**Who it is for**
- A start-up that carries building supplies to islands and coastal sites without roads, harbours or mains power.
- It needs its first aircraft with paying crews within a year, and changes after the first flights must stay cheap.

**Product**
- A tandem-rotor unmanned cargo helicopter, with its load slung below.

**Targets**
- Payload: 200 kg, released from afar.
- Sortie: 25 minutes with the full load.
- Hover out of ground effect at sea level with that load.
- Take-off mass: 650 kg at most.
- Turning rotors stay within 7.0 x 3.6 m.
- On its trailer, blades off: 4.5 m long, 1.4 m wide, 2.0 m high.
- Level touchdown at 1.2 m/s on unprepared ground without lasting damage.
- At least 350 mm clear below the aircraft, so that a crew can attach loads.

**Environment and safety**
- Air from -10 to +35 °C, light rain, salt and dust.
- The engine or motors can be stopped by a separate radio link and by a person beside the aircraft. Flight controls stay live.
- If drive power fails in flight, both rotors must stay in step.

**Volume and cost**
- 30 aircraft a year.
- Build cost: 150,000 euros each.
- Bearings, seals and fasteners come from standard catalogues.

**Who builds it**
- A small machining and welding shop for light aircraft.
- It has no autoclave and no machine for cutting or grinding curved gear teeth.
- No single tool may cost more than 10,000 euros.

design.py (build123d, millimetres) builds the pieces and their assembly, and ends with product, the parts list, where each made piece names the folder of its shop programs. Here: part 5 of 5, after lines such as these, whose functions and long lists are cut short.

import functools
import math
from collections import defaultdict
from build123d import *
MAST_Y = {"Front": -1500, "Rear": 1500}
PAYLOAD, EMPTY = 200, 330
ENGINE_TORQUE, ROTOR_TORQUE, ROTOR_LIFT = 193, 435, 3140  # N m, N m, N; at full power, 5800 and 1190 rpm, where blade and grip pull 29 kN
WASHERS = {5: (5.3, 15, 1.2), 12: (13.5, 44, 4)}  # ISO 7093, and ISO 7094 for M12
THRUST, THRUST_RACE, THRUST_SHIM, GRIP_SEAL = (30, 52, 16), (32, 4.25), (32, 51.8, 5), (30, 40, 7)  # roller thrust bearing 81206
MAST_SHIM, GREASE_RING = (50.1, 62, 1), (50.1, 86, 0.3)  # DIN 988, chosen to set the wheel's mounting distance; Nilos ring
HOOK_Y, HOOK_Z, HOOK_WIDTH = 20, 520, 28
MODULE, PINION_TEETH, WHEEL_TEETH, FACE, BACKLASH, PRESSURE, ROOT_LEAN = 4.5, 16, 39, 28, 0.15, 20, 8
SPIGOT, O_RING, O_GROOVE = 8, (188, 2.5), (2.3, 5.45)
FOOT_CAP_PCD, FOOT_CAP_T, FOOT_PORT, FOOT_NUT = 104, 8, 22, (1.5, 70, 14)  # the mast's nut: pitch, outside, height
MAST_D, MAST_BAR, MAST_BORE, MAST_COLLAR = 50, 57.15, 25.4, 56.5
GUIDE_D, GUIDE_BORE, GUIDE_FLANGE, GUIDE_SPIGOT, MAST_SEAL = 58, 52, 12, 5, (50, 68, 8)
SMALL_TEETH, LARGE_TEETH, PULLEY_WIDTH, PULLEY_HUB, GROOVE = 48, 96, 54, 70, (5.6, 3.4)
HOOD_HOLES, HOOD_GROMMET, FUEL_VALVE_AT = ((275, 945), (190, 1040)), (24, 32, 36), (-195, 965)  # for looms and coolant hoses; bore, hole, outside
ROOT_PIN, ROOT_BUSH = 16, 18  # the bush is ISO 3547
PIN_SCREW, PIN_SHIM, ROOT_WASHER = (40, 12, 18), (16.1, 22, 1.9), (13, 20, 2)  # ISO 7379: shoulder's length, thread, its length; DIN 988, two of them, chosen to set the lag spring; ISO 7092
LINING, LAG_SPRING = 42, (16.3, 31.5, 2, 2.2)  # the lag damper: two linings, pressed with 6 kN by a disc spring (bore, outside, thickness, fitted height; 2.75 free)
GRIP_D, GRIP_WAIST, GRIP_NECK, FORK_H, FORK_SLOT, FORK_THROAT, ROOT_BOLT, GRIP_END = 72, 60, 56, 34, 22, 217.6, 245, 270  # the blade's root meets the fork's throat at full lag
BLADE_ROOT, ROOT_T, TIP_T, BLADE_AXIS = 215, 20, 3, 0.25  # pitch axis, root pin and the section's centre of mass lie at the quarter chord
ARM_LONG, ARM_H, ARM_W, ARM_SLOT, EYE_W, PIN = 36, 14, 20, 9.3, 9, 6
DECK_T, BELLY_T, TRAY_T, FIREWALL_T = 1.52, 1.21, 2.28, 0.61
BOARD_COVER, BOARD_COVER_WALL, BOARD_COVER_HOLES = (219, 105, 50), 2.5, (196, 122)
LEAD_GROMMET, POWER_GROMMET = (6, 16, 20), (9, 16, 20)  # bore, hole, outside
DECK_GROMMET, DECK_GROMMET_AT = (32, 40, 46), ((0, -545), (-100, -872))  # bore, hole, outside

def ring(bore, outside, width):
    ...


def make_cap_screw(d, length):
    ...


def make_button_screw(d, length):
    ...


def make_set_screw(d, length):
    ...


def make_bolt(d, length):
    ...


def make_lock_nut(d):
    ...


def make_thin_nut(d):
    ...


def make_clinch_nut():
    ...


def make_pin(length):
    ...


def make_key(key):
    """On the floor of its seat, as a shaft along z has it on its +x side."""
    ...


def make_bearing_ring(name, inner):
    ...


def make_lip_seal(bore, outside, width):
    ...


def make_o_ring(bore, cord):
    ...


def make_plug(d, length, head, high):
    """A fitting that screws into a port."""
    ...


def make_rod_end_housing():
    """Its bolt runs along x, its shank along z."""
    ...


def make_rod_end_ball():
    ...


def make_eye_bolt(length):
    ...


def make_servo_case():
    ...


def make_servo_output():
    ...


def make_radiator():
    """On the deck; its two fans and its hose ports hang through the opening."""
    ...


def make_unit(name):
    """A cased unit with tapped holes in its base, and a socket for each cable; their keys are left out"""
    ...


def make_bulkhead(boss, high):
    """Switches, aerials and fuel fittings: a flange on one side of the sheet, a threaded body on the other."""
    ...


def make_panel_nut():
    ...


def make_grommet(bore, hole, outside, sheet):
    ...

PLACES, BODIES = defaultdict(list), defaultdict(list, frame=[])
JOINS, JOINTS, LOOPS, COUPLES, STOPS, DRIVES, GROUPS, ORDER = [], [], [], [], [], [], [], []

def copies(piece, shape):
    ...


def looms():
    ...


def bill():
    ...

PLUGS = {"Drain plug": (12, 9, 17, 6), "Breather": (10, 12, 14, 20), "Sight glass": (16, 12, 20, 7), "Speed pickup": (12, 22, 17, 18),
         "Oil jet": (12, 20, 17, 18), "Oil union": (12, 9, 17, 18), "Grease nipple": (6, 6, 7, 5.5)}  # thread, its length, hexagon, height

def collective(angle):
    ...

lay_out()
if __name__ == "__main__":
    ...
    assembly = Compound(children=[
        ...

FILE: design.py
        *copies("O-ring", make_o_ring(*O_RING)),  # O-ring
        *copies("Breather", make_plug(*PLUGS["Breather"])),  # Breather
        *copies("Mast seal", make_lip_seal(*MAST_SEAL)),  # Mast seal
        *copies("Drain plug", make_plug(*PLUGS["Drain plug"])),  # Drain plug
        *copies("Speed pickup", make_plug(*PLUGS["Speed pickup"])),  # Speed pickup
        *copies("Sight glass", make_plug(*PLUGS["Sight glass"])),  # Sight glass
        *copies("Grease ring", ring(*GREASE_RING)),  # Grease ring
        *copies("Mast shim", ring(*MAST_SHIM)),  # Mast shim
        *copies("Mast nut", ring(MAST_D, *FOOT_NUT[1:])),  # Mast nut
        *copies("Oil jet", make_plug(*PLUGS["Oil jet"])),  # Oil jet
        *copies("Oil union", make_plug(*PLUGS["Oil union"])),  # Oil union
        *copies("Grease nipple", make_plug(*PLUGS["Grease nipple"])),  # Grease nipple
        *copies("Steady bearing inner", make_bearing_ring("Steady bearing", True)),  # Steady bearing inner
        *copies("Steady bearing outer", make_bearing_ring("Steady bearing", False)),  # Steady bearing outer
        *copies("Servo", make_servo_case()),  # Servo
        *copies("Servo output", make_servo_output()),  # Servo output
        *copies("Wide washer", ring(*WASHERS[5])),  # Wide washer
        *copies("Radar altimeter", make_unit("Radar altimeter")),  # Radar altimeter
        *copies("Stop receiver", make_unit("Stop receiver")),  # Stop receiver
        *copies("Stop button", make_bulkhead(18, 6)),  # Stop button
        *copies("Panel nut", make_panel_nut()),  # Panel nut
        *copies("Fuel coupling", make_bulkhead(20, 13)),  # Fuel coupling
        *copies("Tank vent", make_bulkhead(16, 8)),  # Tank vent
        *copies("Master switch", make_bulkhead(20, 5)),  # Master switch
        *copies("Link aerial", make_bulkhead(27, 15)),  # Link aerial
        *copies("Stop aerial", make_bulkhead(27, 15)),  # Stop aerial
        *copies("Fuel valve", make_bulkhead(14, 15)),  # Fuel valve
        *copies("Swash bearing inner", make_bearing_ring("Swash bearing", True)),  # Swash bearing inner
        *copies("Swash bearing outer", make_bearing_ring("Swash bearing", False)),  # Swash bearing outer
        *copies("Long eye bolt", make_eye_bolt(50)),  # Long eye bolt
        *copies("Rod end", make_rod_end_housing()),  # Rod end
        *copies("Rod end ball", make_rod_end_ball()),  # Rod end ball
        *copies("Left-hand rod end", make_rod_end_housing()),  # Left-hand rod end
        *copies("Left-hand rod end ball", make_rod_end_ball()),  # Left-hand rod end ball
        *copies("Left-hand nut", make_thin_nut(6)),  # Left-hand nut
        *copies("Short eye bolt", make_eye_bolt(40)),  # Short eye bolt
        *copies("Hub key", make_key("hub")),  # Hub key
        *copies("Thrust race", ring(THRUST_RACE[0], THRUST[1], THRUST_RACE[1])),  # Thrust race
        *copies("Thrust rollers", ring(THRUST[0] + 0.04, THRUST[1] - 0.4, THRUST[2] - THRUST_RACE[1])),  # Thrust rollers
        *copies("Root bearing inner", make_bearing_ring("Root bearing", True)),  # Root bearing inner
        *copies("Root bearing outer", make_bearing_ring("Root bearing", False)),  # Root bearing outer
        *copies("Grip bearing inner", make_bearing_ring("Grip bearing", True)),  # Grip bearing inner
        *copies("Grip bearing outer", make_bearing_ring("Grip bearing", False)),  # Grip bearing outer
        *copies("Friction washer", ring(ROOT_BUSH, LINING, (FORK_SLOT - ROOT_T) / 2)),  # Friction washer
        *copies("Root bush", ring(ROOT_PIN, ROOT_BUSH + 0.05, ROOT_T)),  # Root bush
        *copies("Grip seal", make_lip_seal(*GRIP_SEAL)),  # Grip seal
        *copies("Root washer", ring(*ROOT_WASHER)),  # Root washer
        *copies("Pin shim", ring(*PIN_SHIM)),  # Pin shim
        *copies("Radiator", make_radiator()),  # Radiator
        *copies("Flight computer", make_unit("Flight computer")),  # Flight computer
        *copies("Radio", make_unit("Radio")),  # Radio
        *copies("Aerial", make_unit("Aerial")),  # Aerial
        *copies("Deck grommet", make_grommet(*DECK_GROMMET, DECK_T)),  # Deck grommet
        *copies("Firewall grommet", make_grommet(*HOOD_GROMMET, FIREWALL_T)),  # Firewall grommet
        *copies("Lead grommet", make_grommet(*LEAD_GROMMET, BOARD_COVER_WALL)),  # Lead grommet
        *copies("Power grommet", make_grommet(*POWER_GROMMET, BOARD_COVER_WALL)),  # Power grommet
        *copies("Screw M12x60", make_cap_screw(12, 60)),  # Screw M12x60
        *copies("Lock nut M12", make_lock_nut(12)),  # Lock nut M12
        *copies("Screw M3x8", make_cap_screw(3, 8)),  # Screw M3x8
        *copies("Button screw M5x12", make_button_screw(5, 12)),  # Button screw M5x12
        *copies("Button screw M8x12", make_button_screw(8, 12)),  # Button screw M8x12
        *copies("Screw M8x35", make_cap_screw(8, 35)),  # Screw M8x35
        *copies("Screw M12x120", make_cap_screw(12, 120)),  # Screw M12x120
        *copies("Thin nut M6", make_thin_nut(6)),  # Thin nut M6
        *copies("Bolt M6x40", make_bolt(6, 40)),  # Bolt M6x40
        *copies("Bolt M12x25", make_bolt(12, 25)),  # Bolt M12x25
        *copies("Bolt M8x30", make_bolt(8, 30)),  # Bolt M8x30
        *copies("Screw M8x45", make_cap_screw(8, 45)),  # Screw M8x45
        *copies("Screw M8x20", make_cap_screw(8, 20)),  # Screw M8x20
        *copies("Screw M6x30", make_cap_screw(6, 30)),  # Screw M6x30
        *copies("Screw M6x16", make_cap_screw(6, 16)),  # Screw M6x16
        *copies("Screw M8x25", make_cap_screw(8, 25)),  # Screw M8x25
        *copies("Screw M5x16", make_cap_screw(5, 16)),  # Screw M5x16
        *copies("Screw M6x25", make_cap_screw(6, 25)),  # Screw M6x25
        *copies("Screw M6x35", make_cap_screw(6, 35)),  # Screw M6x35
        *copies("Screw M8x50", make_cap_screw(8, 50)),  # Screw M8x50
        *copies("Screw M4x35", make_cap_screw(4, 35)),  # Screw M4x35
        *copies("Scissor pin", make_pin(ARM_W)),  # Scissor pin
        *copies("Screw M6x20", make_cap_screw(6, 20)),  # Screw M6x20
        *copies("Set screw M8x8", make_set_screw(8, 8)),  # Set screw M8x8
        *copies("Screw M5x20", make_cap_screw(5, 20)),  # Screw M5x20
        *copies("Screw M6x55", make_cap_screw(6, 55)),  # Screw M6x55
        *copies("Screw M8x16", make_cap_screw(8, 16)),  # Screw M8x16
        *copies("Lock nut M6", make_lock_nut(6)),  # Lock nut M6
        *copies("Button screw M6x25", make_button_screw(6, 25)),  # Button screw M6x25
        *copies("Button screw M5x20", make_button_screw(5, 20)),  # Button screw M5x20
        *copies("Lock nut M10", make_lock_nut(10)),  # Lock nut M10
        *copies("Clinch nut M5", make_clinch_nut()),  # Clinch nut M5
        *copies("Button screw M5x8", make_button_screw(5, 8)),  # Button screw M5x8
    ])

    product = {
        "name": "Tandem-rotor unmanned helicopter",
        "yearly": 30,
        "pieces": bill(),
        "bodies": dict(BODIES),
        "joins": JOINS,  # "press" also names clinched nuts, the tank's rubber grommet and the masts' rubber plugs
        "joints": JOINTS,
        "loops": LOOPS,
        "couples": COUPLES,
        "stops": STOPS,
        "drives": DRIVES,
        "tools": [{"on": "Cargo hook-1", "at": [0, HOOK_Y, HOOK_Z - 96], "payload_kg": PAYLOAD}],
        "balances": True,
        # 28 V bus on the power board, from the engine's generator (70 A) and the battery (25.6 V, 15 Ah, 60 A fuse), each by two 16 mm2 leads on M5 studs.
        # The master switch works the battery's contactor. Each branch has its own fuse, latching plug and cable, with two 1 mm2 cores and the CAN pair, which the board joins:
        #   six servos          7.5 A each; 4 A peak, each with its own driver and encoder
        #   two oil coolers     7.5 A each; 5 A for pump and fan; they report the oil's temperature and pressure
        #   avionics 1 and 2    5 A each; either runs the flight computer, which feeds and reads radio, aerial, radar altimeter and both speed pickups, and talks to the engine controller
        #   hook                10 A; its release takes 5 A
        #   engine              10 A through stop receiver and stop button; the engine controller, which feeds ignition, injectors, throttle, starter solenoid, fuel pump and fuel valve
        # The starter hangs on the battery (150 A fuse, two 35 mm2 leads) and the radiator's two fans on the generator (22 A, 30 A fuse, 2 x 4 mm2).
        # While the rotors turn, the engine is cut from afar by the stop receiver, on a link of its own; like the button it leaves the flight controls powered.
        "cables": looms(),
        "order": GROUPS + ORDER,
        "show": [
            {"move": {"engine": 720, **collective(-40)}, "seconds": 1.5},
            {"move": {"engine": 2160, **collective(35)}, "seconds": 1.5, "steady": True},
            {"move": {"engine": 3600, **collective(10), "front servo 1": 20, "front servo 2": 0, "rear servo 1": 0, "rear servo 2": 20}, "seconds": 1.5, "steady": True},
            {"move": {"engine": 3 * 360 * WHEEL_TEETH / PINION_TEETH * LARGE_TEETH / SMALL_TEETH, **collective(0)}, "seconds": 1.5},
        ],
        "carries": [{"on": ["Cargo hook-1"], "newtons": round(PAYLOAD * 9.81)}],
        "spec": {
            "grams": EMPTY * 1000,  # an estimate
            "volts": 28,
            "work": [{"drive": "engine", "by": "motor", "out": f"{end.lower()} rotor", "travel": 360 * SMALL_TEETH / LARGE_TEETH * PINION_TEETH / WHEEL_TEETH, "newtons": ROTOR_TORQUE * 1000, "rated": ENGINE_TORQUE * 1000} for end in MAST_Y],
            "loads": [{"joint": f"{end.lower()} rotor", "newton_metres": ROTOR_TORQUE} for end in MAST_Y] + [{"on": f"Hub-{k}", "newtons": ROTOR_LIFT, "way": [0, 0, 1]} for k in (1, 2)],
        },
    }
